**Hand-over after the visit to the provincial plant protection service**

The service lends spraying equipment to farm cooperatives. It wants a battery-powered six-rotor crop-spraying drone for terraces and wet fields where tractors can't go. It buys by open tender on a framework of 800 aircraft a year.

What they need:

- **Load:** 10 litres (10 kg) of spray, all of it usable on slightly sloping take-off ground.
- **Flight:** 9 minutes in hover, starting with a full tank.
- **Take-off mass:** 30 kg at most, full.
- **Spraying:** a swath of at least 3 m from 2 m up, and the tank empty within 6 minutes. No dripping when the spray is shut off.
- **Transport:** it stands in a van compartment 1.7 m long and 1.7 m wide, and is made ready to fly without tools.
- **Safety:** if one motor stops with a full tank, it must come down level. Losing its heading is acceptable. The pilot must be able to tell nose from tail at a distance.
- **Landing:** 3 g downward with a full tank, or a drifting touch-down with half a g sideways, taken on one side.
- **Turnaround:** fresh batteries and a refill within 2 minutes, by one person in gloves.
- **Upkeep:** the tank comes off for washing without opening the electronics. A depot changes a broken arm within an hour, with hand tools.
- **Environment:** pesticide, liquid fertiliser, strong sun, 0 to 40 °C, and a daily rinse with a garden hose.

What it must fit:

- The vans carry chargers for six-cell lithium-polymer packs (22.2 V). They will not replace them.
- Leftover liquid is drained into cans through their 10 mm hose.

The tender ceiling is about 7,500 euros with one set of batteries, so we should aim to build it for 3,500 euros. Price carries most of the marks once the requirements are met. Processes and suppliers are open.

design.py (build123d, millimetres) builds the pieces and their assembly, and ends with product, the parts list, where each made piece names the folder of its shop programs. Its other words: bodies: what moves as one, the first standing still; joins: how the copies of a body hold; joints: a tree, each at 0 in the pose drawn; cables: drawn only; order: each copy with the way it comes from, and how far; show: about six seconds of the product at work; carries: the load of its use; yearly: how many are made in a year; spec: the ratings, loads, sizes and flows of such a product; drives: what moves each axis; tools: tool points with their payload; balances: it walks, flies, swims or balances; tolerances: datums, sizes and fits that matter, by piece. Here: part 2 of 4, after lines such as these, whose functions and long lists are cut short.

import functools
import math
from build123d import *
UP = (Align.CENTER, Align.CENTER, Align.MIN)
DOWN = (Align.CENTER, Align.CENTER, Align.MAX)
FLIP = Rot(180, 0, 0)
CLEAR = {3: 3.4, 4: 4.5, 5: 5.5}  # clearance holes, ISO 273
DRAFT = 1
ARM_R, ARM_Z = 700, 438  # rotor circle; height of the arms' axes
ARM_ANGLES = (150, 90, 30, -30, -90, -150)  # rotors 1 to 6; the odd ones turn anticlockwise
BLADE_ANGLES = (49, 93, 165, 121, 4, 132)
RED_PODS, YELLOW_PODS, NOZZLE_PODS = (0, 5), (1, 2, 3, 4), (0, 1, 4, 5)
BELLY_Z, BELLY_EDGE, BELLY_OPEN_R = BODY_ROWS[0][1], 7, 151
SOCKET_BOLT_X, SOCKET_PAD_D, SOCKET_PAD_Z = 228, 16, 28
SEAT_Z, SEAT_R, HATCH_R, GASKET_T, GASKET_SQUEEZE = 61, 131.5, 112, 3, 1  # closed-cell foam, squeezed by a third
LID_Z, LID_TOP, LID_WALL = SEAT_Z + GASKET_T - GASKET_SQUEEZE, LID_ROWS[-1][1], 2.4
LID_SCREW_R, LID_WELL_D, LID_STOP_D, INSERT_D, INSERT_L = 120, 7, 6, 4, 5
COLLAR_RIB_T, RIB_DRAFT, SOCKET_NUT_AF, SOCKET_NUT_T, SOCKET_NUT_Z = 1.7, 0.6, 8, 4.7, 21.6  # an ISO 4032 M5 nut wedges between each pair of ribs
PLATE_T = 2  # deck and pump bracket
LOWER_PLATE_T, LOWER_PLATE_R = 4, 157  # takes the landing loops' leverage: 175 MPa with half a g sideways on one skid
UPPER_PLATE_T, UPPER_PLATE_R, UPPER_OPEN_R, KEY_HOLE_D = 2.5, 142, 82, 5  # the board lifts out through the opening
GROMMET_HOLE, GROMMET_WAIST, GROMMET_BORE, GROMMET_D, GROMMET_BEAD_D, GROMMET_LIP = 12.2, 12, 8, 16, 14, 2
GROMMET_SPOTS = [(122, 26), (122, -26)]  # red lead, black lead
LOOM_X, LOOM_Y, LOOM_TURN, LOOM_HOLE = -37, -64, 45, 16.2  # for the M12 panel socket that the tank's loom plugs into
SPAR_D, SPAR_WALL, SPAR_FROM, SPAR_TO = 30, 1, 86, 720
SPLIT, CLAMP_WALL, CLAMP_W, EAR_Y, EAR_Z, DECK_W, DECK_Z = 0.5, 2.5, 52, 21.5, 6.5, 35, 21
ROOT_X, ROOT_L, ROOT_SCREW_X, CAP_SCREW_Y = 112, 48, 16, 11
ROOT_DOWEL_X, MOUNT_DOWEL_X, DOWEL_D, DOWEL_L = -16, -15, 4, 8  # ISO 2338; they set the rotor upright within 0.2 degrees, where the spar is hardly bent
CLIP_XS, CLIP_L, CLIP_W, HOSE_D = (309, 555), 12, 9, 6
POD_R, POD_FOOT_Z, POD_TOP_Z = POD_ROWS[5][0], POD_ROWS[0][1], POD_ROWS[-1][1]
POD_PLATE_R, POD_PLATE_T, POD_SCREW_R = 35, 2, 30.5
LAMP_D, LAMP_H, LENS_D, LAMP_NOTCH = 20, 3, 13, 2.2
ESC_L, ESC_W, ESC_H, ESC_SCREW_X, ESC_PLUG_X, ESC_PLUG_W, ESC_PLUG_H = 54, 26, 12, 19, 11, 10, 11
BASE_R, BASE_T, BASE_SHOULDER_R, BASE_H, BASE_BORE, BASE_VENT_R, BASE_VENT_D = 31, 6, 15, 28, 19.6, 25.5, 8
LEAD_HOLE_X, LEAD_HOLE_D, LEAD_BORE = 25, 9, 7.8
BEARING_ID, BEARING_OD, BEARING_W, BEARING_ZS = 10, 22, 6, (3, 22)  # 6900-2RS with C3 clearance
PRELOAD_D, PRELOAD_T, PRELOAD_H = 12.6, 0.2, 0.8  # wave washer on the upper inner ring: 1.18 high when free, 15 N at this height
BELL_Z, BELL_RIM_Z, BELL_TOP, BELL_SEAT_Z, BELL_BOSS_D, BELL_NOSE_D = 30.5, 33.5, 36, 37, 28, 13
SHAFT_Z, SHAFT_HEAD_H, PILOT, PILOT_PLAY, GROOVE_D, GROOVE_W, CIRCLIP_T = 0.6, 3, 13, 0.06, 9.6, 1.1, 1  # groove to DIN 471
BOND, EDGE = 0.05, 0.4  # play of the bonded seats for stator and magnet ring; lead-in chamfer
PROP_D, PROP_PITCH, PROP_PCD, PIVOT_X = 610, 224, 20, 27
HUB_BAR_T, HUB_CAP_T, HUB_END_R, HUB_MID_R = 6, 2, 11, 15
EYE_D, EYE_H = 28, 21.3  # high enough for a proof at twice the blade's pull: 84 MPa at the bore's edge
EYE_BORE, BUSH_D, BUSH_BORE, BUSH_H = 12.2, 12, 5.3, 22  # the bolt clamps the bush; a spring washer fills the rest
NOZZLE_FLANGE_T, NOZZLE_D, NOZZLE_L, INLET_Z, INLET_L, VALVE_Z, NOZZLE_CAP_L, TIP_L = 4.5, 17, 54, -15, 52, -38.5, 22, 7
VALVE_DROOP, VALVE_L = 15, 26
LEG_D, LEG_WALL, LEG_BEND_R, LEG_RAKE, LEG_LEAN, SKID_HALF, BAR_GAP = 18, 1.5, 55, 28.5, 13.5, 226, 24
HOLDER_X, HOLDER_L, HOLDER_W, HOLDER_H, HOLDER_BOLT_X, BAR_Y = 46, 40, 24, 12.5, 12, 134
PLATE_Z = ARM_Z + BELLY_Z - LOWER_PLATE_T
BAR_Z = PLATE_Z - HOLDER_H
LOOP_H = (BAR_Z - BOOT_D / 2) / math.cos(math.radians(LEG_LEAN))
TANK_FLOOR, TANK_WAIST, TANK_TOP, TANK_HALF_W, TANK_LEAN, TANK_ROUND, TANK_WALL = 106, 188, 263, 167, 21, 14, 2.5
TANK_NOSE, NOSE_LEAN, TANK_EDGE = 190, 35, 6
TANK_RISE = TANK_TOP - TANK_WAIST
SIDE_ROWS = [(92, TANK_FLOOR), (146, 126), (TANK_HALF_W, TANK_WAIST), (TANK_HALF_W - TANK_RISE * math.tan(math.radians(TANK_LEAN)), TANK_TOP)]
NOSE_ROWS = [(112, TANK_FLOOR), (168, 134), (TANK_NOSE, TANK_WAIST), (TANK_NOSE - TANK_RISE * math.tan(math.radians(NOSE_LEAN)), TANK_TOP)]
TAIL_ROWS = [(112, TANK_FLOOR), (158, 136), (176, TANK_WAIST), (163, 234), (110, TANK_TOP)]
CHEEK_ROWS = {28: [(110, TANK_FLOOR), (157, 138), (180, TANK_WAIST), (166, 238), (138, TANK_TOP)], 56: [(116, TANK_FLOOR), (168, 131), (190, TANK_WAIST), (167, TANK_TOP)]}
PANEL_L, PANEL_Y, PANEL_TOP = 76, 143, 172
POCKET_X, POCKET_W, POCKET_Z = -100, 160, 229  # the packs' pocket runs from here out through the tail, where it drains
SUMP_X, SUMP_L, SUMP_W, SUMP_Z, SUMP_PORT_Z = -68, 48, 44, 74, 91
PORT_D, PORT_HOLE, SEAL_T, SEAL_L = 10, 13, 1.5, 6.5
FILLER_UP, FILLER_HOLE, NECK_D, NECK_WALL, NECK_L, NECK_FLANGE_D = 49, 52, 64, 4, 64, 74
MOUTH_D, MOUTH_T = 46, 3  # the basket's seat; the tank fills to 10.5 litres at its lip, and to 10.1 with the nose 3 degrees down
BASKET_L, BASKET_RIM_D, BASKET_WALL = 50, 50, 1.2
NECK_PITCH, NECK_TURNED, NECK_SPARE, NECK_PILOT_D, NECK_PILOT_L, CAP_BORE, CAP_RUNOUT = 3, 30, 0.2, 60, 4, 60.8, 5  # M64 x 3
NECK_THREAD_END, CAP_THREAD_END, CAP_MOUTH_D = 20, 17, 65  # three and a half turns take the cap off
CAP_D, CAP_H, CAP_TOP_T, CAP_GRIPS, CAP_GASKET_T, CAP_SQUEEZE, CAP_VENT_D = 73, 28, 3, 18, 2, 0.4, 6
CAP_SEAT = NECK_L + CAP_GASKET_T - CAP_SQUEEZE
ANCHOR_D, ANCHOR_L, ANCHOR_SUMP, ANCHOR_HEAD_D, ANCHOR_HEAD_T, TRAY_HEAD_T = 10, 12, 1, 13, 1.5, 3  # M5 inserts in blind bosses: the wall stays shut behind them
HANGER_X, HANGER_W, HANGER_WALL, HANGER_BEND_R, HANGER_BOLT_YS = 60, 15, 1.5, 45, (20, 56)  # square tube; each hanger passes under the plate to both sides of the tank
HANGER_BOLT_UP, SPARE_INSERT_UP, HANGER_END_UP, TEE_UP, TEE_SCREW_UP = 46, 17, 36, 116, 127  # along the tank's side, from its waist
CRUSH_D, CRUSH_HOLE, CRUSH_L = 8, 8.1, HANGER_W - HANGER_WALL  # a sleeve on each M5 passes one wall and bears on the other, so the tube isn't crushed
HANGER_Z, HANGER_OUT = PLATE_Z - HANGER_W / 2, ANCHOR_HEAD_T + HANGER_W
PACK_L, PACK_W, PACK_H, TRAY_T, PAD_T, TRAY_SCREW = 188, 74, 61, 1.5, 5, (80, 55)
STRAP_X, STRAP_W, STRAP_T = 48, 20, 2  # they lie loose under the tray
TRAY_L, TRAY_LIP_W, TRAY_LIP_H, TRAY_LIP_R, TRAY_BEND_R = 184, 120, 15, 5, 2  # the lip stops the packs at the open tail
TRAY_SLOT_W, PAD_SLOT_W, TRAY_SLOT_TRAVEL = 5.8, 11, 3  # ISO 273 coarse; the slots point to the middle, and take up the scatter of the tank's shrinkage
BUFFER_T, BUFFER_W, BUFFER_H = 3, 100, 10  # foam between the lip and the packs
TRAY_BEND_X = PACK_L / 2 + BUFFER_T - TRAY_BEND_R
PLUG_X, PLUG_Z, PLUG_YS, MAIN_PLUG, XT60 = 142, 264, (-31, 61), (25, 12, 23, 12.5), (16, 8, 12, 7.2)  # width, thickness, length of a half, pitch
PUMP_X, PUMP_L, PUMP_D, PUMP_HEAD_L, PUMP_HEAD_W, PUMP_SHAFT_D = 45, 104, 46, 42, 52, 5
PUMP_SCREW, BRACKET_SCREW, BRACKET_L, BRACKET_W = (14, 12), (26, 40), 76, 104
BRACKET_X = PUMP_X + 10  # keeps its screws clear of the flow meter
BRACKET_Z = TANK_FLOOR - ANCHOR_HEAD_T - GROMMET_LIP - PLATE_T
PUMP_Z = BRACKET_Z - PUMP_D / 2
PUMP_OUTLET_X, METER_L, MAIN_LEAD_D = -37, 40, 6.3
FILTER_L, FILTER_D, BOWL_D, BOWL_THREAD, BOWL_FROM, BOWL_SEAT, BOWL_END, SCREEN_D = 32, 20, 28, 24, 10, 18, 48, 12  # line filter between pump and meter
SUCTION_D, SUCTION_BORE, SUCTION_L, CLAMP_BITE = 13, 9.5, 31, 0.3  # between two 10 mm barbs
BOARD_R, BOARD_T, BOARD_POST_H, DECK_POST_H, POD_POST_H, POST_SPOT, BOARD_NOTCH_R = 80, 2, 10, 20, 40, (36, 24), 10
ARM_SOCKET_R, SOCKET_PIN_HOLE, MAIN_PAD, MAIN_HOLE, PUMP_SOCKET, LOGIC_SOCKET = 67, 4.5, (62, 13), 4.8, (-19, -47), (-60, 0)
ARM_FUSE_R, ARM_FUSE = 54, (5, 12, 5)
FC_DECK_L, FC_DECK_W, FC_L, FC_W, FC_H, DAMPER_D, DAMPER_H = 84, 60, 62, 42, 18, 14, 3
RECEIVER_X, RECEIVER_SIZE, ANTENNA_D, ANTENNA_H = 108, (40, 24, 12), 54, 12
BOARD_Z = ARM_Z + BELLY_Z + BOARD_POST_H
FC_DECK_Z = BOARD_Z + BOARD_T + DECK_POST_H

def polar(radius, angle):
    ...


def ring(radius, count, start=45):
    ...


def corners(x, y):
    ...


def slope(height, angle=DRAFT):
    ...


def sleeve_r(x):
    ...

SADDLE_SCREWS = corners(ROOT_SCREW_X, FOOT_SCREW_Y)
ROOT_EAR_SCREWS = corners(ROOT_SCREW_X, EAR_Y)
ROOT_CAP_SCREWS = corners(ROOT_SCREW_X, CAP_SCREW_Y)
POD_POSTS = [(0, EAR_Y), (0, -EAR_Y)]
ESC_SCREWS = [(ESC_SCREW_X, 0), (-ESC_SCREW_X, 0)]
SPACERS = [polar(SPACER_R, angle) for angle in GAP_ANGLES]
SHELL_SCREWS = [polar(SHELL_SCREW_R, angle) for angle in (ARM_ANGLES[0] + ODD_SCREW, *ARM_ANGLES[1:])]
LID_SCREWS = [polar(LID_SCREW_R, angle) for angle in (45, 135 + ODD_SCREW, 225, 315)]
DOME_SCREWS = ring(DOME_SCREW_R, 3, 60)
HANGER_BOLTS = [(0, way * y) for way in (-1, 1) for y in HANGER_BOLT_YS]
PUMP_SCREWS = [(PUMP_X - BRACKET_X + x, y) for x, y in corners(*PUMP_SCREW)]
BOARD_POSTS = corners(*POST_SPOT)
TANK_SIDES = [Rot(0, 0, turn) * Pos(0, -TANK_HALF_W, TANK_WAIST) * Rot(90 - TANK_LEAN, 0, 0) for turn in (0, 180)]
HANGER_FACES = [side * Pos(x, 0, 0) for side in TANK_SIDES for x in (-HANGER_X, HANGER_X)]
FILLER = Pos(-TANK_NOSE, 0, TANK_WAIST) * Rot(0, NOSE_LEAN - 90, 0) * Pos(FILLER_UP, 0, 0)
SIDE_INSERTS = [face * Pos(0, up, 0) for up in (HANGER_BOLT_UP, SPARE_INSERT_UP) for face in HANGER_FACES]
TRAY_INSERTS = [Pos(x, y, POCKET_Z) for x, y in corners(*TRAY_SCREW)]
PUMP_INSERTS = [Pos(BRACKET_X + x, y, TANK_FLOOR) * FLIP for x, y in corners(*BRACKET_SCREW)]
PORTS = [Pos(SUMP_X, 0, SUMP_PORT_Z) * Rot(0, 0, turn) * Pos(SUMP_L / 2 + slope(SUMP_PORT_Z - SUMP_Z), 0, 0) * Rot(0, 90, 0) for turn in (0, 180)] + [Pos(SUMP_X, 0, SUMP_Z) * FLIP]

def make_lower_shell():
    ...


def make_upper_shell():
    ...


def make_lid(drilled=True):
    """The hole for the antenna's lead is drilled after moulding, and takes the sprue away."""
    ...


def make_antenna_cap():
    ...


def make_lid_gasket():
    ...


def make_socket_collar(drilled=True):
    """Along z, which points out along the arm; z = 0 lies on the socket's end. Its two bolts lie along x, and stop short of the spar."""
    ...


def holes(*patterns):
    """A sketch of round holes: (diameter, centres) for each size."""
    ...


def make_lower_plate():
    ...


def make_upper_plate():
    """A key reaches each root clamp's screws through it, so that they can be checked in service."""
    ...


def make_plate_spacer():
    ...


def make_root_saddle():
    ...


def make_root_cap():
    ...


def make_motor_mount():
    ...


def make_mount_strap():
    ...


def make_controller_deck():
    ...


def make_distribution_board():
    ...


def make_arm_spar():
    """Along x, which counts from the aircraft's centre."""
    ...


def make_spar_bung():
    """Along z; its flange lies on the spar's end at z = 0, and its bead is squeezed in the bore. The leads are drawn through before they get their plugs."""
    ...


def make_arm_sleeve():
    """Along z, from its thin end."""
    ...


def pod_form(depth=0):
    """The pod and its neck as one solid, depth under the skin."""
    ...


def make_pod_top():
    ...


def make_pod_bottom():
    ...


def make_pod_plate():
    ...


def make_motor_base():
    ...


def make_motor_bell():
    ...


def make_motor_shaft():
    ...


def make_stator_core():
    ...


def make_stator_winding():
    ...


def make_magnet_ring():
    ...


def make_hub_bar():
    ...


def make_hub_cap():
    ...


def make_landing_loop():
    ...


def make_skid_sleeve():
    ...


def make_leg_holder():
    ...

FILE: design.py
# The hanger's top lies along y; its legs lean down along the tank's sides. All of this is on the tube's centre line.
HANGER_SIDE = Pos(0, 0, -HANGER_Z) * TANK_SIDES[0] * Pos(0, 0, HANGER_OUT - HANGER_W / 2)
HANGER_KNEE = -HANGER_BEND_R * (1 - math.sin(math.radians(TANK_LEAN)))  # height at which the bend ends
HANGER_KNEE_UP = (HANGER_KNEE - HANGER_SIDE.position.Z) / math.cos(math.radians(TANK_LEAN))
HANGER_BEND_Y = (HANGER_SIDE * Pos(0, HANGER_KNEE_UP, -HANGER_BEND_R)).position.Y
HANGER_LEGS = [Rot(0, 0, turn) * HANGER_SIDE for turn in (0, 180)]
HANGER_SLEEVES = [Pos(x, y, 0) * FLIP for x, y in HANGER_BOLTS] + [leg * Pos(0, HANGER_BOLT_UP, 0) for leg in HANGER_LEGS]  # each goes in against its z
HANGER_HOLES = [(CLEAR[5], place) for place in HANGER_SLEEVES] + [(CLEAR[4], leg * Pos(0, TEE_SCREW_UP, 0)) for leg in HANGER_LEGS]


def make_tank_hanger():
    knee, end = ((HANGER_SIDE * Pos(0, up, 0)).position for up in (HANGER_KNEE_UP, HANGER_END_UP))
    with BuildPart() as hanger:
        with BuildLine() as path:
            top = Line((0, 0, 0), (0, HANGER_BEND_Y, 0))
            TangentArc(top @ 1, knee, tangent=top % 1)
            Line(knee, end)
        with BuildSketch(Plane.XZ):
            Rectangle(HANGER_W, HANGER_W)
            Rectangle(HANGER_W - 2 * HANGER_WALL, HANGER_W - 2 * HANGER_WALL, mode=Mode.SUBTRACT)
        sweep(path=path.wire())
        mirror(about=Plane.XZ)
        for diameter, place in HANGER_HOLES:
            with Locations(place):
                Cylinder(diameter / 2, 2 * HANGER_W, mode=Mode.SUBTRACT)
        with Locations(*HANGER_SLEEVES):
            Cylinder(CRUSH_HOLE / 2, HANGER_W, align=UP, mode=Mode.SUBTRACT)
    return hanger.part


# Tank


def tub(length, width, height, corner, edge, draft):
    """A drafted block that widens upward from z = 0, round on all its lower edges."""
    with BuildPart() as block:
        with BuildSketch():
            RectangleRounded(length, width, corner)
        with BuildSketch(Plane.XY.offset(height)):
            RectangleRounded(length + 2 * slope(height, draft), width + 2 * slope(height, draft), corner + slope(height, draft))
        loft()
        fillet(block.edges().group_by(Axis.Z)[0], edge)
    return block.part


@functools.cache
def tank_form(depth=0):
    """The tank as one solid, depth under its skin: facets from six directions, rounded all over."""
    views = [(90, SIDE_ROWS, SIDE_ROWS), (0, TAIL_ROWS, NOSE_ROWS), *[(way * angle, rows, rows) for angle, rows in CHEEK_ROWS.items() for way in (1, -1)]]
    pocket = tub(2 * (TANK_NOSE + depth), POCKET_W + 2 * depth, TANK_RISE, 8 + depth, 4 + depth, 2)
    panel = tub(PANEL_L + 2 * depth, 80 + 2 * depth, TANK_RISE, 8 + depth, 5 + depth, 3)
    sump = tub(SUMP_L - 2 * depth, SUMP_W - 2 * depth, 45, 12 - depth, 6 - depth, DRAFT)
    with BuildPart() as form:
        for k, (angle, ahead, behind) in enumerate(views):
            with BuildSketch(Plane.XZ.rotated((0, 0, angle))):
                Polygon(*ahead, *[(-r, z) for r, z in behind[::-1]], align=None)
                offset(amount=-TANK_ROUND, kind=Kind.INTERSECTION)
            extrude(amount=2 * TANK_NOSE, both=True, mode=Mode.INTERSECT if k else Mode.ADD)
        offset(amount=TANK_ROUND - depth)
        with Locations((SUMP_X, 0, SUMP_Z + depth)):
            add(sump)
        fillet(form.edges().filter_by(lambda edge: all(abs(v.Z - TANK_FLOOR - depth) < 0.01 and abs(v.X - SUMP_X) < SUMP_L / 2 + 1 and abs(v.Y) < SUMP_W / 2 + 1 for v in edge.vertices())), 3 + depth)
        with Locations((POCKET_X + TANK_NOSE, 0, POCKET_Z - depth)):
            add(pocket, mode=Mode.SUBTRACT)
        fillet(form.edges(Select.NEW), TANK_EDGE - depth)
        with Locations(*[Pos(0, way * (PANEL_Y + 40), PANEL_TOP + depth) * FLIP for way in (1, -1)]):
            add(panel, mode=Mode.SUBTRACT)
        fillet(form.edges(Select.NEW), TANK_EDGE - depth)
    return form.part


TANK_HOLES = [(PORT_HOLE, PORTS), (FILLER_HOLE, [FILLER])]
TANK_INSERTS = SIDE_INSERTS + PUMP_INSERTS + TRAY_INSERTS


def insert_shank(cover=0, length=ANCHOR_L + ANCHOR_SUMP):
    """An insert's blind hole under the tank's skin, with a cover of plastic round it."""
    with BuildPart() as shank:
        Cylinder(ANCHOR_D / 2 + cover, length + cover, align=DOWN)
        fillet(shank.edges().sort_by(Axis.Z)[0], 1 + cover)
    return shank.part


def make_tank():
    skin, room, boss, shank = tank_form(), tank_form(TANK_WALL), insert_shank(TANK_WALL), insert_shank()
    with BuildPart() as tank:
        add(skin)
        add(room, mode=Mode.SUBTRACT)
        with Locations(*TANK_INSERTS):
            add(boss)
            add(shank, mode=Mode.SUBTRACT)
        for diameter, places in TANK_HOLES:
            with Locations(*places):
                Cylinder(diameter / 2, 3 * TANK_WALL, mode=Mode.SUBTRACT)
    return tank.part


def make_filler_neck(spare=0):
    """Spin-welded on the tank's nose. The cap's thread is turned on its outer end, where the moulding has material to spare."""
    r, bore_r, foot = NECK_D / 2, NECK_D / 2 - NECK_WALL, NECK_L - NECK_TURNED
    top_r, foot_r = r + spare, r + NECK_SPARE + slope(NECK_TURNED)
    end = [(top_r, NECK_L)] if spare else [(r, foot), (r, NECK_L - NECK_PILOT_L - 2), (NECK_PILOT_D / 2, NECK_L - NECK_PILOT_L), (NECK_PILOT_D / 2, NECK_L)]
    with BuildPart() as neck:
        with BuildSketch(Plane.XZ):
            Polygon((bore_r + slope(NECK_L, 1.5), 0), (NECK_FLANGE_D / 2, 0), (NECK_FLANGE_D / 2 - 0.1, NECK_WALL), (foot_r + slope(foot - NECK_WALL), NECK_WALL), (foot_r, foot), *end, (MOUTH_D / 2, NECK_L), (MOUTH_D / 2 + 0.1, NECK_L - MOUTH_T), (bore_r, NECK_L - MOUTH_T), align=None)
        revolve(axis=Axis.Z)
    return neck.part


def make_filler_cap(threaded=True):
    """z = 0 is the floor that the gasket lies on; the skirt hangs below. Its thread is turned in the moulding."""
    skirt = CAP_H - CAP_TOP_T
    with BuildPart() as cap:
        with Locations((0, 0, -skirt)):
            Cone(CAP_D / 2 - 0.5, CAP_D / 2 - 0.5 - slope(CAP_H, 2), CAP_H, align=UP)
        fillet(cap.edges().sort_by(Axis.Z)[-1], 3)
        with Locations(*[(x, y, -skirt) for x, y in ring(CAP_D / 2 - 1.5, CAP_GRIPS, 0)]):
            Cone(2.1, 1.2, skirt - 1, align=UP)
        with Locations((0, 0, -CAP_THREAD_END)):
            Cone(CAP_MOUTH_D / 2 + slope(skirt - CAP_THREAD_END), CAP_MOUTH_D / 2, skirt - CAP_THREAD_END, align=DOWN, mode=Mode.SUBTRACT)
        if threaded:
            Cylinder(CAP_BORE / 2, skirt, align=DOWN, mode=Mode.SUBTRACT)
            with Locations((0, 0, -CAP_RUNOUT)):
                Cylinder(NECK_D / 2, skirt, align=DOWN, mode=Mode.SUBTRACT)
        else:
            Cone(CAP_BORE / 2 - 0.1, CAP_BORE / 2 - 0.1 - slope(CAP_THREAD_END), CAP_THREAD_END, align=DOWN, mode=Mode.SUBTRACT)
        Hole(CAP_VENT_D / 2)
    return cap.part


def make_cap_gasket():
    with BuildPart() as gasket:
        Cylinder(CAP_BORE / 2 + 0.3, CAP_GASKET_T, align=DOWN)  # oversize, so that it stays in the cap
        Hole(FILLER_HOLE / 2)
    return gasket.part


def tray_outline(slot_w):
    with BuildSketch() as outline:
        RectangleRounded(TRAY_L, 2 * PACK_W, 6)
        with GridLocations(1, PACK_W, 1, 2):
            RectangleRounded(2 * TRAY_SCREW[0] - 24, PACK_W - 28, 10, mode=Mode.SUBTRACT)
        for x, y in corners(*TRAY_SCREW):
            with Locations((x, y)):
                SlotCenterToCenter(TRAY_SLOT_TRAVEL, slot_w, rotation=math.degrees(math.atan2(y, x)), mode=Mode.SUBTRACT)
    return outline.sketch


def make_battery_tray():
    outline = tray_outline(TRAY_SLOT_W)
    with BuildPart() as tray:
        extrude(outline, TRAY_T)
        with BuildSketch(Plane.XZ) as lip:
            foot, inside = TRAY_L / 2, TRAY_BEND_X + TRAY_BEND_R
            Polygon((foot, 0), (inside + TRAY_T, 0), (inside + TRAY_T, TRAY_LIP_H), (inside, TRAY_LIP_H), (inside, TRAY_T), (foot, TRAY_T), align=None)
            fillet(lip.vertices().sort_by_distance((inside, TRAY_T))[0], TRAY_BEND_R)
            fillet(lip.vertices().sort_by_distance((inside + TRAY_T, 0))[0], TRAY_BEND_R + TRAY_T)
        extrude(amount=TRAY_LIP_W / 2, both=True)
        fillet(tray.edges().filter_by(Axis.X).group_by(Axis.Z)[-1], TRAY_LIP_R)
    return tray.part


def make_battery_pad():
    outline = tray_outline(PAD_SLOT_W)
    with BuildPart() as pad:
        extrude(outline, PAD_T)
    return pad.part


def make_pump_bracket():
    cuts = holes((CLEAR[4], PUMP_SCREWS), (GROMMET_HOLE, corners(*BRACKET_SCREW)))
    with BuildPart() as bracket:
        with BuildSketch():
            RectangleRounded(BRACKET_L, BRACKET_W, 12)
            add(cuts, mode=Mode.SUBTRACT)
        extrude(amount=PLATE_T)
    return bracket.part


# Standard parts

CAP_HEADS = {3: (5.5, 2.5), 4: (7, 3), 5: (8.5, 4)}  # ISO 4762: head, key
BUTTON_HEADS = {3: (5.7, 1.65, 2), 4: (7.6, 2.2, 2.5), 5: (9.5, 2.75, 3)}  # ISO 7380: head, height, key
LOCK_NUTS = {4: (7, 3.2, 5), 5: (8, 4.7, 6.2)}  # ISO 10511: flats, hexagon's height, whole height
WASHER_D, SMALL_WASHER_D, WASHER_T, POST_AF, POST_STUD = 15, 10, 1, 5.5, 6
SPRING_D, SPRING_BORE, SPRING_T, SPRING_H = 20, 12.4, 0.3, BUSH_H - EYE_H + 0.2  # bowed washer, drawn 0.2 into the eye that it presses on
CIRCLIP_LUG, CIRCLIP_B, CIRCLIP_HOLE, CIRCLIP_WIDE, CIRCLIP_GAP = 3.3, 1.8, 1.5, 3, 2.4  # DIN 471
M12_D, M12_CORE, M12_DEEP, M12_THREAD, M12_FACE, M12_TAIL, M12_CUP, M12_FLANGE_D, M12_NUT_AF, M12_NUT_T = 12, 8.4, 9, 16, 10, 9, 4, 20, 19, 3  # panel socket, IEC 61076-2-101
M12_REACH, M12_RING_L, M12_BODY_D, M12_ELBOW, M12_ARM, M12_CABLE = 8.5, 14, 19, 26, 29, 6.5  # its angled plug


def turning(*points):
    """A part turned from its half section, (r, z) all round."""
    with BuildPart() as part:
        with BuildSketch(Plane.XZ):
            Polygon(*points, align=None)
        revolve(axis=Axis.Z)
    return part.part


def socket_screw(d, length, head, key):
    blank = turning((0, -length), (0.39 * d, -length), (d / 2, 0.12 * d - length), (d / 2, 0), *head, (0, head[-1][1]))
    with BuildPart() as screw:
        add(blank)
        with BuildSketch(Plane.XY.offset(head[-1][1])):
            RegularPolygon(key / 2, 6, major_radius=False)
        extrude(amount=-0.55 * head[-1][1], mode=Mode.SUBTRACT)
    return screw.part


@functools.cache
def make_cap_screw(d, length):
    head, key = CAP_HEADS[d]
    return socket_screw(d, length, [(head / 2, 0), (head / 2, 0.9 * d), (0.45 * head, d)], key)


@functools.cache
def make_button_screw(d, length):
    head, height, key = BUTTON_HEADS[d]
    return socket_screw(d, length, [(head / 2, 0), (head / 2, 0.15 * height), (0.455 * head, 0.4 * height), (0.35 * head, 0.75 * height), (0.22 * head, height)], key)


@functools.cache
def make_tapping_screw(length=9.5):
    blank = turning((0, -length), (0.3, -length), (1.45, 2.3 - length), (1.45, 0), (2.75, 0), (2.75, 1.4), (1.8, 2.4), (0, 2.4))
    with BuildPart() as screw:
        add(blank)
        with Locations(Pos(0, 0, 2.4), Pos(0, 0, 2.4) * Rot(0, 0, 90)):
            Box(3, 0.6, 1.3, align=DOWN, mode=Mode.SUBTRACT)
    return screw.part


@functools.cache
def make_lock_nut(d):
    flats, hexagon, height = LOCK_NUTS[d]
    with BuildPart() as nut:
        with BuildSketch():
            RegularPolygon(flats / 2, 6, major_radius=False)
        extrude(amount=hexagon)
        with Locations((0, 0, hexagon)):
            Cone(0.47 * flats, 0.4 * flats, height - hexagon, align=UP)
        Hole(d / 2)
    return nut.part


def make_nut(d, flats, height):
    blank = turning((d / 2, 0), (flats / 2, 0), (0.6 * flats, 0.13 * height), (0.6 * flats, 0.87 * height), (flats / 2, height), (d / 2, height))
    with BuildPart() as nut:
        with BuildSketch():
            RegularPolygon(flats / 2, 6, major_radius=False)
        extrude(amount=height)
        add(blank, mode=Mode.INTERSECT)
    return nut.part


def make_dowel():
    r, lead = DOWEL_D / 2, DOWEL_D / 10
    return turning((0, 0), (r - lead, 0), (r, lead), (r, DOWEL_L - lead), (r - lead, DOWEL_L), (0, DOWEL_L))


def make_bearing_washer():
    """Three waves, at its working height, drawn into the bell's nose that it presses on."""
    wave = (PRELOAD_H - PRELOAD_T) / 2
    rims = [Edge.make_spline([(*polar(d / 2, angle), wave + wave * math.cos(math.radians(3 * angle))) for angle in range(0, 360, 10)], periodic=True) for d in (BEARING_ID, PRELOAD_D)]
    with BuildPart() as washer:
        extrude(Face.make_surface_from_curves(*rims), amount=PRELOAD_T, dir=(0, 0, 1))
    return washer.part


@functools.cache
def make_sleeve(outside, bore, length):
    """Washers, bushes, pads and hose."""
    with BuildPart() as sleeve:
        Cylinder(outside / 2, length, align=UP)
        Hole(bore / 2)
    return sleeve.part


def make_blade_washer():
    """Bowed about y; its two high edges lie on z = 0."""
    r, bow = SPRING_D / 2, SPRING_H - SPRING_T
    with BuildPart() as washer:
        with BuildSketch(Plane.XZ):
            with BuildLine():
                for drop in (0, SPRING_T):
                    ThreePointArc((-r, -drop), (0, -drop - bow), (r, -drop))
                for x in (-r, r):
                    Line((x, 0), (x, -SPRING_T))
            make_face()
        extrude(amount=SPRING_D, both=True)
        Cylinder(r - 0.01, SPRING_D, mode=Mode.INTERSECT)
        Hole(SPRING_BORE / 2)
    return washer.part


def make_insert():
    return turning((1.5, 0), (1.5, -INSERT_L), (INSERT_D / 2, -INSERT_L), (INSERT_D / 2, 0))


def make_standoff(length, stud):
    """M3, tapped through or with a stud below."""
    pitch = 0.5
    with BuildPart() as post:
        Cylinder(0.59 * POST_AF, length, align=UP)
        chamfer(post.edges().filter_by(GeomType.CIRCLE), 0.08 * POST_AF)  # turned ends, which cut the hexagon's corners
        with BuildSketch():
            RegularPolygon(POST_AF / 2, 6, major_radius=False, rotation=30)
        extrude(amount=length, mode=Mode.INTERSECT)
        with Locations((0, 0, length)):
            Cylinder(1.5, POST_STUD if stud else length, align=DOWN, mode=Mode.SUBTRACT)
        if stud:
            Cylinder(1.5 - 0.65 * pitch, 1.5 * pitch, align=DOWN)  # undercut
            with Locations((0, 0, -1.5 * pitch)):
                Cylinder(1.5, POST_STUD - 1.5 * pitch, align=DOWN)
            chamfer(post.edges().group_by(Axis.Z)[0], 0.6 * pitch)
    return post.part


def make_tank_insert(head_t):
    """Its diamond knurl stands 0.2 proud of the shank and isn't drawn"""
    shank = insert_shank(length=ANCHOR_L)
    with BuildPart() as insert:
        add(shank)
        Cylinder(ANCHOR_HEAD_D / 2, head_t, align=UP)
        with Locations((0, 0, 2 - ANCHOR_L)):
            Cylinder(2.5, 2 * ANCHOR_L, align=UP, mode=Mode.SUBTRACT)  # M5
    return insert.part


@functools.cache
def make_grommet(panel, lower_d):
    with BuildPart() as grommet:
        Cylinder(GROMMET_D / 2, GROMMET_LIP, align=UP)
        with Locations((0, 0, -panel)):
            Cylinder(lower_d / 2, GROMMET_LIP, align=DOWN)
        fillet(grommet.edges(), 0.4 * GROMMET_LIP)
        Cylinder(GROMMET_WAIST / 2, panel, align=DOWN)  # the groove that the panel sits in
        Hole(GROMMET_BORE / 2)
        fillet(grommet.edges().filter_by(GeomType.CIRCLE).filter_by(lambda edge: abs(edge.radius - GROMMET_BORE / 2) < 0.01), 0.2 * GROMMET_LIP)
    return grommet.part


def make_port_seal():
    """Top-hat seal; z = 0 is the tank's skin. The fitting's shank squeezes it against the hole."""
    bore, hole, inside = PORT_D / 2 - 0.25, PORT_HOLE / 2, -TANK_WALL - 0.15
    return turning((bore, SEAL_T), (hole + 2, SEAL_T), (hole + 2, 0), (hole, 0), (hole, inside), (hole + 0.6, inside), (hole - 0.3, SEAL_T - SEAL_L), (bore, SEAL_T - SEAL_L))


def make_cap_vent():
    """Duckbill in the filler cap: air follows the liquid that is pumped out, and nothing spills."""
    r, top = CAP_VENT_D / 2, CAP_TOP_T + 1.2
    return turning((1.8, top), (r + 2, top), (r + 2, CAP_TOP_T), (r, CAP_TOP_T), (r, 0), (r + 0.4, 0), (r - 0.4, -2), (0.6, -8), (0, -8), (0, -7), (1.8, -1.5))


def make_band(bore, thickness, width, head):
    """An ear clamp or a cable tie, drawn shut, along z."""
    with BuildPart() as band:
        with BuildSketch():
            Circle(bore / 2 + thickness)
            with Locations((bore / 2, 0)):
                Rectangle(head, head, align=(Align.MIN, Align.CENTER))
            Circle(bore / 2, mode=Mode.SUBTRACT)
        extrude(amount=width)
    return band.part


def make_lead_bush():
    bore, r = LEAD_BORE / 2, LEAD_HOLE_D / 2
    return turning((bore, BASE_T + 1), (r + 1, BASE_T + 1), (r + 1, BASE_T), (r, BASE_T), (r, 0), (r + 0.3, 0), (r - 0.2, -1.5), (bore, -1.5))


def make_bearing_inner():
    return turning((BEARING_ID / 2, 0), (6.9, 0), (6.9, BEARING_W), (BEARING_ID / 2, BEARING_W))


def make_bearing_outer():
    r, seal = BEARING_OD / 2, 0.3
    return turning((7, seal), (9.3, seal), (9.3, 0), (r, 0), (r, BEARING_W), (9.3, BEARING_W), (9.3, BEARING_W - seal), (7, BEARING_W - seal))


def make_circlip():
    inner = GROOVE_D / 2  # it sits on the groove's floor
    across = CIRCLIP_GAP / 2 + CIRCLIP_WIDE / 2  # from the middle to a plier hole
    with BuildPart() as clip:
        with BuildSketch() as flat:
            with Locations((0, 0.2 * CIRCLIP_B)):
                Circle(inner + 0.8 * CIRCLIP_B)  # off centre: the ring thins towards its lugs
            with Locations((-across, -0.6 * inner), (across, -0.6 * inner)):
                Rectangle(CIRCLIP_WIDE, inner + CIRCLIP_LUG, align=(Align.CENTER, Align.MAX))
            Circle(inner + CIRCLIP_LUG, mode=Mode.INTERSECT)
            Circle(inner, mode=Mode.SUBTRACT)
            Rectangle(CIRCLIP_GAP, inner + 2 * CIRCLIP_LUG, align=(Align.CENTER, Align.MAX), mode=Mode.SUBTRACT)
            fillet(flat.vertices(), 0.15 * CIRCLIP_B)
            down = math.sqrt((inner + CIRCLIP_LUG - CIRCLIP_HOLE) ** 2 - across**2)
            with Locations((-across, -down), (across, -down)):
                Circle(CIRCLIP_HOLE / 2, mode=Mode.SUBTRACT)  # for the pliers
        extrude(amount=CIRCLIP_T)
    return clip.part


# Bought units


def make_motor_controller():
    with BuildPart() as controller:
        with BuildSketch():
            RectangleRounded(ESC_L, ESC_W, 3)
        extrude(amount=ESC_H)
        with Locations((ESC_PLUG_X, 0, ESC_H)):  # power and signal plug; its leads leave toward -y
            Box(ESC_PLUG_W, ESC_W - 2, ESC_PLUG_H, align=UP)
        with Locations((LEAD_HOLE_X - 1, 0, ESC_H)):  # phase plug; its leads leave toward +y
            Box(ESC_PLUG_W, ESC_PLUG_W, ESC_PLUG_H, align=UP)
        with Locations((-ESC_L / 4, 0, ESC_H)):  # cooling ribs
            with GridLocations(1, 4, 1, 6):
                Box(ESC_L / 2 - 6, 1.5, 4, align=UP)
        with Locations(*ESC_SCREWS):
            Cylinder(1.5, 8, align=UP, mode=Mode.SUBTRACT)
    return controller.part


def make_lamp_bezel():
    """Along x, on the pod's skin, which it is hollowed to."""
    skin = pod_form()
    with BuildPart() as bezel:
        with BuildSketch(Plane.YZ.offset(POD_R - 3)):
            Circle(LAMP_D / 2)
        extrude(amount=LAMP_H + 2)
        fillet(bezel.edges().sort_by(Axis.X)[-1], 1)
        add(skin, mode=Mode.SUBTRACT)
        with BuildSketch(Plane.YZ.offset(POD_R + 1)):
            Circle(LENS_D / 2)
        extrude(amount=LAMP_H, mode=Mode.SUBTRACT)
    return bezel.part


def make_lamp_lens():
    with BuildPart() as lens:
        with BuildSketch(Plane.YZ.offset(POD_R + 1)):
            Circle(LENS_D / 2)
        extrude(amount=LAMP_H - 1)
        fillet(lens.edges().sort_by(Axis.X)[-1], 1.5)
    return lens.part


VALVE = Pos(0, 0, VALVE_Z) * Rot(0, -90 - VALVE_DROOP, 0)


def make_nozzle_body():
    """The liquid enters the side tube, falls to the anti-drip valve, and leaves by its middle for the tip."""
    inlet = Pos(0, 0, INLET_Z) * Rot(0, -90, 0)
    with BuildPart() as body:
        with BuildSketch():
            SlotCenterToCenter(2 * EAR_Y, 11, rotation=90)
            Circle(NOZZLE_D / 2 + 2)
            with Locations(*POD_POSTS):
                Circle(CLEAR[3] / 2, mode=Mode.SUBTRACT)
        extrude(amount=-NOZZLE_FLANGE_T)
        Cylinder(NOZZLE_D / 2, NOZZLE_L, align=DOWN)
        with Locations(inlet * Pos(0, 0, -15)):
            Cylinder(5.5, 45, align=UP)
            Cylinder(4.5, INLET_L + 15, align=UP)
        with Locations(VALVE):
            Cylinder(8, VALVE_L, align=UP)
        with Locations(inlet):
            Cylinder(HOSE_D / 2, INLET_L, align=UP, mode=Mode.SUBTRACT)
        with Locations((0, 0, INLET_Z + 3)):
            Cylinder(3.5, NOZZLE_L, align=DOWN, mode=Mode.SUBTRACT)
        with Locations(VALVE):
            Cylinder(3, VALVE_L, align=UP, mode=Mode.SUBTRACT)
    return body.part


def make_nozzle_valve():
    with BuildPart() as cap:
        Cylinder(12, 15, align=UP)
        with PolarLocations(12, 8):
            Cylinder(1.6, 15, align=UP)
        with Locations((0, 0, 15)):
            Cylinder(7, 3, align=UP)
        Cylinder(8, 4, align=UP, mode=Mode.SUBTRACT)
    return cap.part


def make_nozzle_cap():
    blank = turning((NOZZLE_D / 2, 3), (12, 3), (12, -12), (9, -NOZZLE_CAP_L), (5.5, -NOZZLE_CAP_L), (5.5, -10), (3.5, -10), (3.5, 0), (NOZZLE_D / 2, 0))
    with BuildPart() as cap:
        add(blank)
        with Locations((0, 13, -3), (0, -13, -3)):  # bayonet wings
            Box(4, 6, 14, align=DOWN)
    return cap.part


def make_spray_tip():
    end = -NOZZLE_CAP_L - TIP_L
    blank = turning((2.5, -10), (5.5, -10), (5.5, end + 2), (4, end), (0.5, end), (0.5, end + 3), (2.5, end + 5))
    with BuildPart() as tip:
        add(blank)
        with Locations((0, 0, end)):  # the slit that shapes the fan
            Box(1, 12, 3, mode=Mode.SUBTRACT)
    return tip.part


def make_hose_clip(x):
    """Hangs under the arm's axis, which is x; its pad takes the sleeve's curve."""
    r = sleeve_r(x)
    drop = r + 2 + HOSE_D / 2
    with BuildPart() as clip:
        with Locations((0, 0, 2 - r)):
            Box(CLIP_L, CLIP_W, drop - r + 2 + CLIP_W / 2, align=DOWN)
        fillet(clip.edges().filter_by(Axis.X).group_by(Axis.Z)[0], 3)
        Cone(sleeve_r(x - CLIP_L) + 0.03, sleeve_r(x + CLIP_L) + 0.03, 2 * CLIP_L, rotation=(0, 90, 0), mode=Mode.SUBTRACT)
        with Locations((0, 0, -drop)):
            Cylinder(HOSE_D / 2 + 0.2, CLIP_L, rotation=(0, 90, 0), mode=Mode.SUBTRACT)
    return clip.part


def make_flight_controller():
    with BuildPart() as controller:
        Box(FC_L, FC_W, FC_H, align=UP)
        chamfer(controller.edges().filter_by(Axis.Z), 4)
        with Locations(*[(x, y, FC_H) for x, y in FC_PORTS]):  # keyed signal plugs
            Box(6, 6, 3, align=UP)
    return controller.part


def make_receiver():
    with BuildPart() as receiver:
        Box(*RECEIVER_SIZE, align=UP, rotation=(0, 0, 90))
        fillet(receiver.edges().filter_by(Axis.Z), 3)
    return receiver.part


def make_antenna():
    with BuildPart() as antenna:
        Cylinder(ANTENNA_D / 2, ANTENNA_H, align=UP)
        fillet(antenna.edges().sort_by(Axis.Z)[-1], 4)
    return antenna.part


def connector(size, plug):
    """Half of a keyed two-pole power connector, along z; the halves meet on z = 0. The chamfered pole, toward -x, is always minus."""
    width, thickness, length, pitch = size
    with BuildPart() as half:
        with BuildSketch() as outline:
            Rectangle(width, thickness)
            chamfer(outline.vertices().group_by(Axis.X)[0], thickness / 4)
        extrude(amount=length if plug else -length)
        with GridLocations(pitch, 1, 2, 1):
            Cylinder(pitch / 4, length / 2, align=DOWN, mode=Mode.ADD if plug else Mode.SUBTRACT)
    return half.part


def make_arm_socket():
    body = connector(XT60, plug=False)
    with BuildPart() as socket:
        add(body)
        with Locations(*[(way * XT60[3] / 2, 0, -XT60[2]) for way in (1, -1)]):  # solder pins
            Cylinder(SOCKET_PIN_HOLE / 2 - 0.15, BOARD_T + 1, align=DOWN)
    return socket.part


def make_arm_plug():
    return connector(XT60, plug=True)


def make_battery_socket():
    return connector(MAIN_PLUG, plug=False)


def make_battery_plug():
    return connector(MAIN_PLUG, plug=True)


@functools.cache
def make_arm_fuse():
    with BuildPart() as fuse:
        Box(*ARM_FUSE, align=UP)
    return fuse.part

def make_belly_socket():
    """Its flange seals on z = 0, inside the plate; the plug comes from +z. The five contacts aren't drawn"""
    r, floor, cups = M12_THREAD / 2, M12_FACE - M12_DEEP, -M12_TAIL - M12_CUP
    core = [(M12_D / 2, M12_FACE), (M12_D / 2, floor), (M12_CORE / 2, floor), (M12_CORE / 2, M12_FACE - 0.5), (0, M12_FACE - 0.5)]
    return turning((0, cups), (3.5, cups), (3.5, -M12_TAIL), (r, -M12_TAIL), (r, -M12_NUT_T), (M12_FLANGE_D / 2, -M12_NUT_T), (M12_FLANGE_D / 2, 0), (r, 0), (r, M12_FACE - EDGE), (r - EDGE, M12_FACE), *core)


def make_belly_plug():
    """Its screw ring begins on z = 0; the loom leaves along +x."""
    r, cup_r, grip_r = M12_BODY_D / 2, M12_CORE / 2 + 0.15, M12_FLANGE_D / 2
    blank = turning((cup_r, 0), (M12_D / 2 - EDGE, 0), (M12_D / 2, EDGE), (M12_D / 2, M12_REACH), (grip_r, M12_REACH), (grip_r, M12_RING_L), (r, M12_RING_L), (r, M12_ELBOW), (0, M12_ELBOW), (0, M12_DEEP), (cup_r, M12_DEEP))
    with BuildPart() as plug:
        add(blank)
        with Locations(Pos(0, 0, M12_ELBOW) * Rot(0, 90, 0)):
            Sphere(r - 0.2)
            Cylinder(r - 0.8, M12_ARM, align=UP)
        with Locations(Pos(M12_ARM, 0, M12_ELBOW) * Rot(0, 90, 0)):
            Cylinder(M12_CABLE / 2, M12_D, align=DOWN, mode=Mode.SUBTRACT)
    return plug.part


def make_battery():
    with BuildPart() as pack:
        Box(PACK_L, PACK_W, PACK_H, align=UP)
        fillet(pack.edges(), 4)
    return pack.part


def make_lip_buffer():
    with BuildPart() as buffer:
        Box(BUFFER_T, BUFFER_W, BUFFER_H, align=(Align.MIN, Align.CENTER, Align.MAX))
    return buffer.part


def make_battery_strap():
    height = TRAY_T + PAD_T + PACK_H
    with BuildPart() as strap:
        with BuildSketch(Plane.YZ) as loop:
            with Locations((0, height / 2)):
                Rectangle(2 * (PACK_W + STRAP_T), height + 2 * STRAP_T)
                fillet(loop.vertices().group_by(Axis.Y)[-1], 4 + STRAP_T)
            with BuildSketch(Plane.XY, mode=Mode.PRIVATE) as inside:
                Rectangle(2 * PACK_W, height, align=(Align.CENTER, Align.MIN))
                fillet(inside.vertices().group_by(Axis.Y)[-1], 4)
            add(inside.sketch, mode=Mode.SUBTRACT)
        extrude(amount=STRAP_W / 2, both=True)
    return strap.part


def make_pump_body():
    """Along x: valve head, crank chamber and motor. The rotor runs in the two walls of the motor."""
    front, neck, back, r = -PUMP_L / 2, PUMP_HEAD_L - PUMP_L / 2, PUMP_L / 2, PUMP_D / 2
    with BuildPart() as pump:
        with BuildSketch(Plane.YZ.offset(front)):
            RectangleRounded(PUMP_HEAD_W, PUMP_D, 7)
        extrude(amount=PUMP_HEAD_L)
        with BuildSketch(Plane.YZ.offset(neck)):
            Circle(r - 0.5)
        extrude(amount=back - neck)
        fillet(pump.edges().sort_by(Axis.X)[-1], 4)
        with Locations((0, 0, r)):  # foot
            Box(2 * PUMP_SCREW[0] + 12, 2 * PUMP_SCREW[1] + 10, 14, align=DOWN)
        with BuildSketch(Plane.YZ.offset(front)):  # cover screws
            with GridLocations(PUMP_HEAD_W - 12, PUMP_D - 12, 2, 2):
                Circle(3)
        extrude(amount=-2)
        with BuildSketch(Plane.YZ.offset(front)):  # inlet barb
            with Locations((0, SUMP_PORT_Z - PUMP_Z)):
                Circle(5)
        extrude(amount=-10)
        for start, end, bore in ((front + 26, neck - 4, 24), (neck + 3, back - 6, 30), (neck - 4, back, PUMP_SHAFT_D + 0.06)):
            with Locations((start, 0, 0)):
                Cylinder(bore / 2, end - start, rotation=(0, 90, 0), align=UP, mode=Mode.SUBTRACT)
        with Locations((front + 6, 0, 0)):  # valve chamber
            Cylinder(16, 17, rotation=(0, 90, 0), align=UP, mode=Mode.SUBTRACT)
        with Locations((front - 10, 0, SUMP_PORT_Z - PUMP_Z)):
            Cylinder(3.5, 17, rotation=(0, 90, 0), align=UP, mode=Mode.SUBTRACT)
        with Locations((PUMP_OUTLET_X, PUMP_HEAD_W / 2, 0)):  # outlet, M12 x 1.5
            Cylinder(6, 14, rotation=(90, 0, 0), align=UP, mode=Mode.SUBTRACT)
        with Locations(*[(x, y, r) for x, y in corners(*PUMP_SCREW)]):
            Cylinder(2, 7.5, align=DOWN, mode=Mode.SUBTRACT)
    return pump.part


def make_pump_rotor():
    neck, back = PUMP_HEAD_L - PUMP_L / 2, PUMP_L / 2
    with BuildPart() as rotor:
        for start, end, diameter, off in ((neck - 12, back - 0.5, PUMP_SHAFT_D, 0), (neck + 3.2, back - 18, 28, 0), (back - 16, back - 6.2, 12, 0), (neck - 14, neck - 6, 16, 1.5)):  # shaft, armature, commutator, eccentric
            with Locations((start, 0, off)):
                Cylinder(diameter / 2, end - start, rotation=(0, 90, 0), align=UP)
    return rotor.part


BOWL = Pos(0, 0, FILTER_L / 2) * Rot(0, -90, 0)


def make_filter_head():
    """Screws into the pump. The liquid enters the bowl outside the screen, and leaves through its middle for the meter."""
    blank = turning((0, -9), (6, -9), (6, 0), (FILTER_D / 2, 0), (FILTER_D / 2, FILTER_L), (0, FILTER_L))
    with BuildPart() as head:
        add(blank)
        with Locations(BOWL):
            Cylinder(BOWL_D / 2, BOWL_SEAT, align=UP)
        with Locations(BOWL * Pos(0, 0, BOWL_FROM)):
            Cylinder(BOWL_THREAD / 2, BOWL_SEAT, align=UP, mode=Mode.SUBTRACT)
        with Locations(BOWL, BOWL * Pos(-8.5, 0, 0)):
            Cylinder(2.4, BOWL_SEAT, align=UP, mode=Mode.SUBTRACT)
        with Locations((0, 0, FILTER_L / 2 - 6)):
            Cylinder(3, FILTER_L, align=DOWN, mode=Mode.SUBTRACT)
        with Locations((0, 0, FILTER_L / 2 - 3)):
            Cylinder(3, FILTER_L, align=UP, mode=Mode.SUBTRACT)
        with Locations((0, 0, FILTER_L)):
            Cylinder(6, 10, align=DOWN, mode=Mode.SUBTRACT)  # M12 x 1.5
    return head.part


def make_filter_bowl():
    """Unscrews by hand, and brings the screen out with it."""
    r, neck_r, from_z = BOWL_D / 2, BOWL_THREAD / 2, BOWL_FROM + 1
    blank = turning((neck_r - 2, from_z), (neck_r, from_z), (neck_r, BOWL_SEAT), (r, BOWL_SEAT), (r, BOWL_SEAT + 3), (neck_r, BOWL_SEAT + 4), (neck_r, BOWL_END - 2), (neck_r - 2, BOWL_END), (0, BOWL_END), (0, BOWL_END - 2), (neck_r - 2, BOWL_END - 2))
    with BuildPart() as bowl:
        add(blank)
        with Locations((0, 0, BOWL_SEAT + 3)):  # finger ribs
            with PolarLocations(neck_r, 6):
                Box(3, 2, BOWL_END - BOWL_SEAT - 6, align=UP)
    return bowl.part


def make_filler_basket():
    """Hangs in the neck by its rim, on z = 0, and lifts out. The mesh in its windows isn't drawn"""
    r = MOUTH_D / 2 - 0.2
    foot_r = r - slope(BASKET_L, 3)
    blank = turning((0, -BASKET_L), (foot_r, -BASKET_L), (r, 0), (BASKET_RIM_D / 2, 0), (BASKET_RIM_D / 2, BASKET_WALL), (r - BASKET_WALL, BASKET_WALL), (foot_r - BASKET_WALL, BASKET_WALL - BASKET_L), (0, BASKET_WALL - BASKET_L))
    with BuildPart() as basket:
        add(blank)
        with Locations((0, 0, 4 - BASKET_L)):
            with PolarLocations(r, 6):
                Box(r, 0.7 * r, BASKET_L - 12, align=UP, mode=Mode.SUBTRACT)
    return basket.part


def make_flow_meter():
    return turning((3, -9), (6, -9), (6, 0), (9, 0), (9, 6), (13, 8), (13, METER_L - 12), (9, METER_L - 10), (9, METER_L), (6, METER_L), (6, METER_L - 10), (3, METER_L - 10))


def make_pump_tee():
    """Screws into the flow meter; one hose leaves along z, one along -x."""
    with BuildPart() as tee:
        with Locations((0, 0, -8)):
            Cylinder(6, 38, align=UP)
        with BuildSketch():
            RegularPolygon(7, 6, major_radius=False)
        extrude(amount=5)
        with Locations(Pos(0, 0, 14) * Rot(0, -90, 0)):
            Cylinder(5.8, 18, align=UP)
            Cylinder(HOSE_D / 2, 18, align=UP, mode=Mode.SUBTRACT)
        Hole(HOSE_D / 2 - 0.1)
    return tee.part


def make_hose_tee():
    """Lies on z = 0 with its lug toward +y; the hose comes in from -y and leaves both ways along x."""
    lug = TEE_SCREW_UP - TEE_UP
    with BuildPart() as tee:
        with BuildSketch():
            SlotCenterPoint((0, lug / 2), (0, lug), 10)
        extrude(amount=4)
        with Locations((0, 0, 6)):
            Cylinder(6, 38, rotation=(0, 90, 0))
            Cylinder(5.8, 19, rotation=(90, 0, 0), align=UP)
            Cylinder(HOSE_D / 2, 38, rotation=(0, 90, 0), mode=Mode.SUBTRACT)
            Cylinder(HOSE_D / 2 - 0.1, 19, rotation=(90, 0, 0), align=UP, mode=Mode.SUBTRACT)
        with Locations((0, lug)):
            Hole(CLEAR[4] / 2)
    return tee.part


BARBED_SHANK = [(PORT_D / 2 - 0.5, -SEAL_L - 2), (PORT_D / 2 + 0.5, -SEAL_L), (PORT_D / 2, -SEAL_L), (PORT_D / 2, 0)]


def make_tank_outlet():
    """Open bore: the screens are in the filler and in the line filter, where a hand reaches them."""
    r = PORT_D / 2
    return turning((3.5, -SEAL_L - 2), *BARBED_SHANK, (8, 0), (8, 3), (r, 3), (r, 14), (3.5, 14))


def make_level_switch():
    r = PORT_D / 2
    return turning((0, -16), (r - 0.5, -12), *BARBED_SHANK, (7, 0), (7, 8), (10, 8), (10, 22), (6, 24), (6, 33), (0, 33))


TAP_Z, TAP_PLUG_D, TAP_BORE = 10, 11, 7


def make_drain_tap():
    """Its spout is a barb for a 10 mm hose, which leads the dregs to a can."""
    blank = turning((TAP_BORE / 2, -SEAL_L - 2), *BARBED_SHANK, (8, 0), (8, 2), (6.5, 2.5), (6.5, 17.5), (5, 18), (5, 22), (5.6, 22), (4.6, 27), (TAP_BORE / 2, 27))
    with BuildPart() as tap:
        add(blank)
        with Locations((0, 0, TAP_Z)):
            Cylinder(TAP_PLUG_D / 2 + 1.5, 14, rotation=(90, 0, 0))
            Cylinder(TAP_PLUG_D / 2, 14, rotation=(90, 0, 0), mode=Mode.SUBTRACT)
        Hole(TAP_BORE / 2)
    return tap.part


def make_tap_plug():
    with BuildPart() as plug:
        Cylinder(TAP_PLUG_D / 2, 14, rotation=(90, 0, 0))
        with Locations((0, 7.75, 0), (0, -7.75, 0)):
            Cylinder(TAP_PLUG_D / 2 + 1, 1.5, rotation=(90, 0, 0))
        with Locations((0, -11, 0)):
            Box(14, 5, 3)
        Cylinder(TAP_BORE / 2 - 0.25, 2 * TAP_PLUG_D, rotation=(0, 90, 0), mode=Mode.SUBTRACT)
    return plug.part


# Places

HUB = Pos(0, 0, ARM_Z)
ARMS = [HUB * Rot(0, 0, angle) for angle in ARM_ANGLES]
ROOTS = [arm * Pos(ROOT_X, 0, 0) for arm in ARMS]
PODS = [arm * Pos(ARM_R, 0, 0) for arm in ARMS]
MOTORS = [pod * Pos(0, 0, DECK_Z) for pod in PODS]
ROTORS = [motor * Rot(0, 0, blade_angle - angle) for motor, blade_angle, angle in zip(MOTORS, BLADE_ANGLES, ARM_ANGLES)]
EYE_Z = BELL_SEAT_Z + HUB_BAR_T
BLADES = [[rotor * Rot(0, 0, turn) * Pos(PIVOT_X, 0, EYE_Z + EYE_H / 2) for turn in (0, 180)] for rotor in ROTORS]
POD_PLATE_Z = POD_FOOT_Z - POD_PLATE_T
NOZZLES = [PODS[k] * Pos(0, 0, POD_PLATE_Z) for k in NOZZLE_PODS]
TIPS = [nozzle * Pos(0, 0, -NOZZLE_L) * Rot(0, 0, -ARM_ANGLES[k]) for nozzle, k in zip(NOZZLES, NOZZLE_PODS)]  # every fan lies across the line of flight
BARE_PODS = [k for k in range(6) if k not in NOZZLE_PODS]
LAMPS = [PODS[k] * Rot(0, 0, -ARM_ANGLES[k]) for k in YELLOW_PODS]
SOCKET_BOLTS = [arm * Pos(SOCKET_BOLT_X, 0, 0) * turn for turn in (Location(), FLIP) for arm in ARMS]  # six from above, six from below
BUNGS = [arm * Pos(x, 0, 0) * Rot(0, 0, turn) * Rot(0, 90, 0) for arm in ARMS for x, turn in ((SPAR_FROM, 180), (SPAR_TO, 0))]
SIDES = [Rot(0, 0, turn) for turn in (0, 180)]
LOOPS = [side * Pos(0, -BAR_Y, BAR_Z) * Rot(90 - LEG_LEAN, 0, 0) * Pos(0, -LOOP_H, 0) for side in SIDES]
HOLDERS = [side * Pos(x, -BAR_Y, BAR_Z) for side in SIDES for x in (-HOLDER_X, HOLDER_X)]
HANGERS = [Pos(x, 0, HANGER_Z) for x in (-HANGER_X, HANGER_X)]
CRUSH_SLEEVES = [hanger * place * Pos(0, 0, HANGER_W / 2 - CRUSH_L) for hanger in HANGERS for place in HANGER_SLEEVES]
TEE_FACES = [HANGER_FACES[0], HANGER_FACES[3]]
TEES = [face * Pos(0, TEE_UP, HANGER_OUT) for face in TEE_FACES]
PUMP = Pos(PUMP_X, 0, PUMP_Z)
FILTER = PUMP * Pos(PUMP_OUTLET_X, PUMP_HEAD_W / 2, 0) * Rot(-90, 0, 0)
METER = FILTER * Pos(0, 0, FILTER_L)
BRACKET = Pos(BRACKET_X, 0, BRACKET_Z)
PUMP_INLET = PUMP * Pos(-PUMP_L / 2, 0, SUMP_PORT_Z - PUMP_Z) * Rot(0, -90, 0)
SUCTION = PUMP_INLET * Pos(0, 0, 0.5) * Rot(0, 0, 180)
HOSE_CLAMPS = [SUCTION * Pos(0, 0, z) for z in (2, SUCTION_L - 8)]
ARM_SOCKETS = [Rot(0, 0, angle) * Pos(ARM_SOCKET_R, 0, BOARD_Z + BOARD_T + XT60[2]) * Rot(0, 0, 90) for angle in ARM_ANGLES]
PLUGS = [Pos(PLUG_X, y, PLUG_Z) * Rot(turn, 0, 0) * Rot(0, 0, 90) for y, turn in zip(PLUG_YS, (-90, 90))]  # the shrouded sockets face outward, on the packs' leads; minus is on top at port, below at starboard
ARM_FUSES = [Rot(0, 0, angle) * Pos(ARM_FUSE_R, 0, BOARD_Z + BOARD_T) for angle in ARM_ANGLES]
BELLY_SOCKET = HUB * Pos(LOOM_X, LOOM_Y, BELLY_Z) * FLIP * Rot(0, 0, LOOM_TURN)
BELLY_PLUG = BELLY_SOCKET * Pos(0, 0, M12_FACE - M12_REACH)
FILLER_TOP = FILLER * Pos(0, 0, CAP_SEAT)
FC_PORTS = [polar(17, angle) for angle in ARM_ANGLES] + [(26, 0), (-26, 0), (26, -8), (-26, -8), (0, 0)]  # motors; receiver, supply, meter, level, antenna


def on(places, spots, z=0, turn=Location()):
    """Each place with each spot of a pattern, at a height."""
    return [place * Pos(x, y, z) * turn for place in places for x, y in spots]


HERE, MIDDLE = [Location()], [(0, 0)]

if __name__ == "__main__":
    saddle, root_cap, spacer, spar, sleeve, collar = make_root_saddle(), make_root_cap(), make_plate_spacer(), make_arm_spar(), make_arm_sleeve(), make_socket_collar()
    mount, strap, pod_top, pod_bottom, pod_plate = make_motor_mount(), make_mount_strap(), make_pod_top(), make_pod_bottom(), make_pod_plate()
    base, bell, shaft, core, winding, magnets = make_motor_base(), make_motor_bell(), make_motor_shaft(), make_stator_core(), make_stator_winding(), make_magnet_ring()
    inner, outer, circlip, hub_bar, hub_cap = make_bearing_inner(), make_bearing_outer(), make_circlip(), make_hub_bar(), make_hub_cap()
    loop, boot, holder, hanger = make_landing_loop(), make_skid_sleeve(), make_leg_holder(), make_tank_hanger()
    insert, washer, small_washer = make_insert(), make_sleeve(WASHER_D, BUSH_BORE, WASHER_T), make_sleeve(SMALL_WASHER_D, BUSH_BORE, WASHER_T)
    tank_insert, tray_insert, socket_nut = make_tank_insert(ANCHOR_HEAD_T), make_tank_insert(TRAY_HEAD_T), make_nut(5, SOCKET_NUT_AF, SOCKET_NUT_T)
    dowel, bung, bearing_washer = make_dowel(), make_spar_bung(), make_bearing_washer()
    board_post, deck_post, pod_post = make_standoff(BOARD_POST_H, False), make_standoff(DECK_POST_H, True), make_standoff(POD_POST_H, True)
    controller, bezel, lens, clips = make_motor_controller(), make_lamp_bezel(), make_lamp_lens(), [make_hose_clip(x) for x in CLIP_XS]
    nozzle, valve, nozzle_cap, tip, tee = make_nozzle_body(), make_nozzle_valve(), make_nozzle_cap(), make_spray_tip(), make_hose_tee()
    arm_socket, arm_plug, battery_socket, battery_plug = make_arm_socket(), make_arm_plug(), make_battery_socket(), make_battery_plug()
    battery, battery_strap, port_seal, lead_bush = make_battery(), make_battery_strap(), make_port_seal(), make_lead_bush()
    hose_clamp, cable_tie, blade_washer = make_band(SUCTION_D - 2 * CLAMP_BITE, 0.6, 6, 3.5), make_band(MAIN_LEAD_D, 1.2, 3.6, 4.5), make_blade_washer()
    assembly = Compound(children=[
        Pos(0, 0, PLATE_Z) * make_lower_plate(),  # Lower plate-1
        HUB * Pos(0, 0, DECK_Z) * make_upper_plate(),  # Upper plate-1
        HUB * make_lower_shell(),  # Lower shell-1
        HUB * make_upper_shell(),  # Upper shell-1
        HUB * Pos(0, 0, SEAT_Z) * make_lid_gasket(),  # Lid gasket-1
        HUB * make_lid(),  # Lid-1
        HUB * make_antenna_cap(),  # Antenna cap-1
        HUB * Pos(0, 0, LID_TOP) * make_antenna(),  # Satellite antenna-1
        *[p * insert for p in on([HUB], LID_SCREWS, SEAT_Z)],  # Lid insert
        *[p * make_button_screw(3, 8) for p in on([HUB], LID_SCREWS, LID_Z + LID_WALL)],  # Lid screw
        *[p * make_tapping_screw() for p in on([HUB], DOME_SCREWS, LID_TOP - LID_WALL, FLIP)],  # Antenna cap screw
        *[p * make_tapping_screw(13) for p in on(HERE, SHELL_SCREWS, PLATE_Z, FLIP)],  # Shell screw
        *[p * make_grommet(LOWER_PLATE_T, GROMMET_BEAD_D) for p in on([HUB], GROMMET_SPOTS, BELLY_Z)],  # Belly grommet
        *[p * cable_tie for p in on([HUB], GROMMET_SPOTS, BELLY_Z + GROMMET_LIP)],  # Cable tie
        BELLY_SOCKET * make_belly_socket(),  # Belly socket-1
        BELLY_SOCKET * Pos(0, 0, LOWER_PLATE_T) * make_nut(M12_THREAD, M12_NUT_AF, M12_NUT_T),  # Belly socket nut-1
        BELLY_PLUG * make_belly_plug(),  # Belly plug-1
        *[p * spacer for p in on([HUB], SPACERS, BELLY_Z)],  # Plate spacer
        *[p * make_button_screw(4, 10) for p in on(HERE, SPACERS, PLATE_Z, FLIP) + on([HUB], SPACERS, DECK_Z + UPPER_PLATE_T)],  # Spacer screw
        *[p * saddle for p in ROOTS],  # Root saddle
        *[p * make_button_screw(4, 10) for p in on(ROOTS, SADDLE_SCREWS, BELLY_Z - LOWER_PLATE_T, FLIP)],  # Saddle screw
        *[p * root_cap for p in ROOTS],  # Root cap
        *[p * make_cap_screw(4, 14) for p in on(ROOTS, ROOT_EAR_SCREWS, EAR_Z)],  # Root clamp screw
        *[p * make_button_screw(4, 8) for p in on(ROOTS, ROOT_CAP_SCREWS, DECK_Z + UPPER_PLATE_T)],  # Plate screw
        *[p * board_post for p in on([HUB], BOARD_POSTS, BELLY_Z)],  # Board standoff
        *[p * make_button_screw(3, 8) for p in on(HERE, BOARD_POSTS, PLATE_Z, FLIP)],  # Standoff screw
        *[p * make_button_screw(3, 6) for p in on(HERE, BOARD_POSTS, FC_DECK_Z + PLATE_T)],  # Deck screw
        Pos(0, 0, BOARD_Z) * make_distribution_board(),  # Distribution board-1
        *[p * arm_socket for p in ARM_SOCKETS],  # Arm socket
        *[p * arm_plug for p in ARM_SOCKETS],  # Arm plug
        *[p * make_arm_fuse() for p in ARM_FUSES],  # Arm fuse
        *[p * deck_post for p in on(HERE, BOARD_POSTS, BOARD_Z + BOARD_T)],  # Deck standoff
        Pos(0, 0, FC_DECK_Z) * make_controller_deck(),  # Controller deck-1
        *[p * make_sleeve(DAMPER_D, 4, DAMPER_H) for p in on(HERE, corners(FC_L / 2 - 10, FC_W / 2 - 8), FC_DECK_Z + PLATE_T)],  # Damping pad
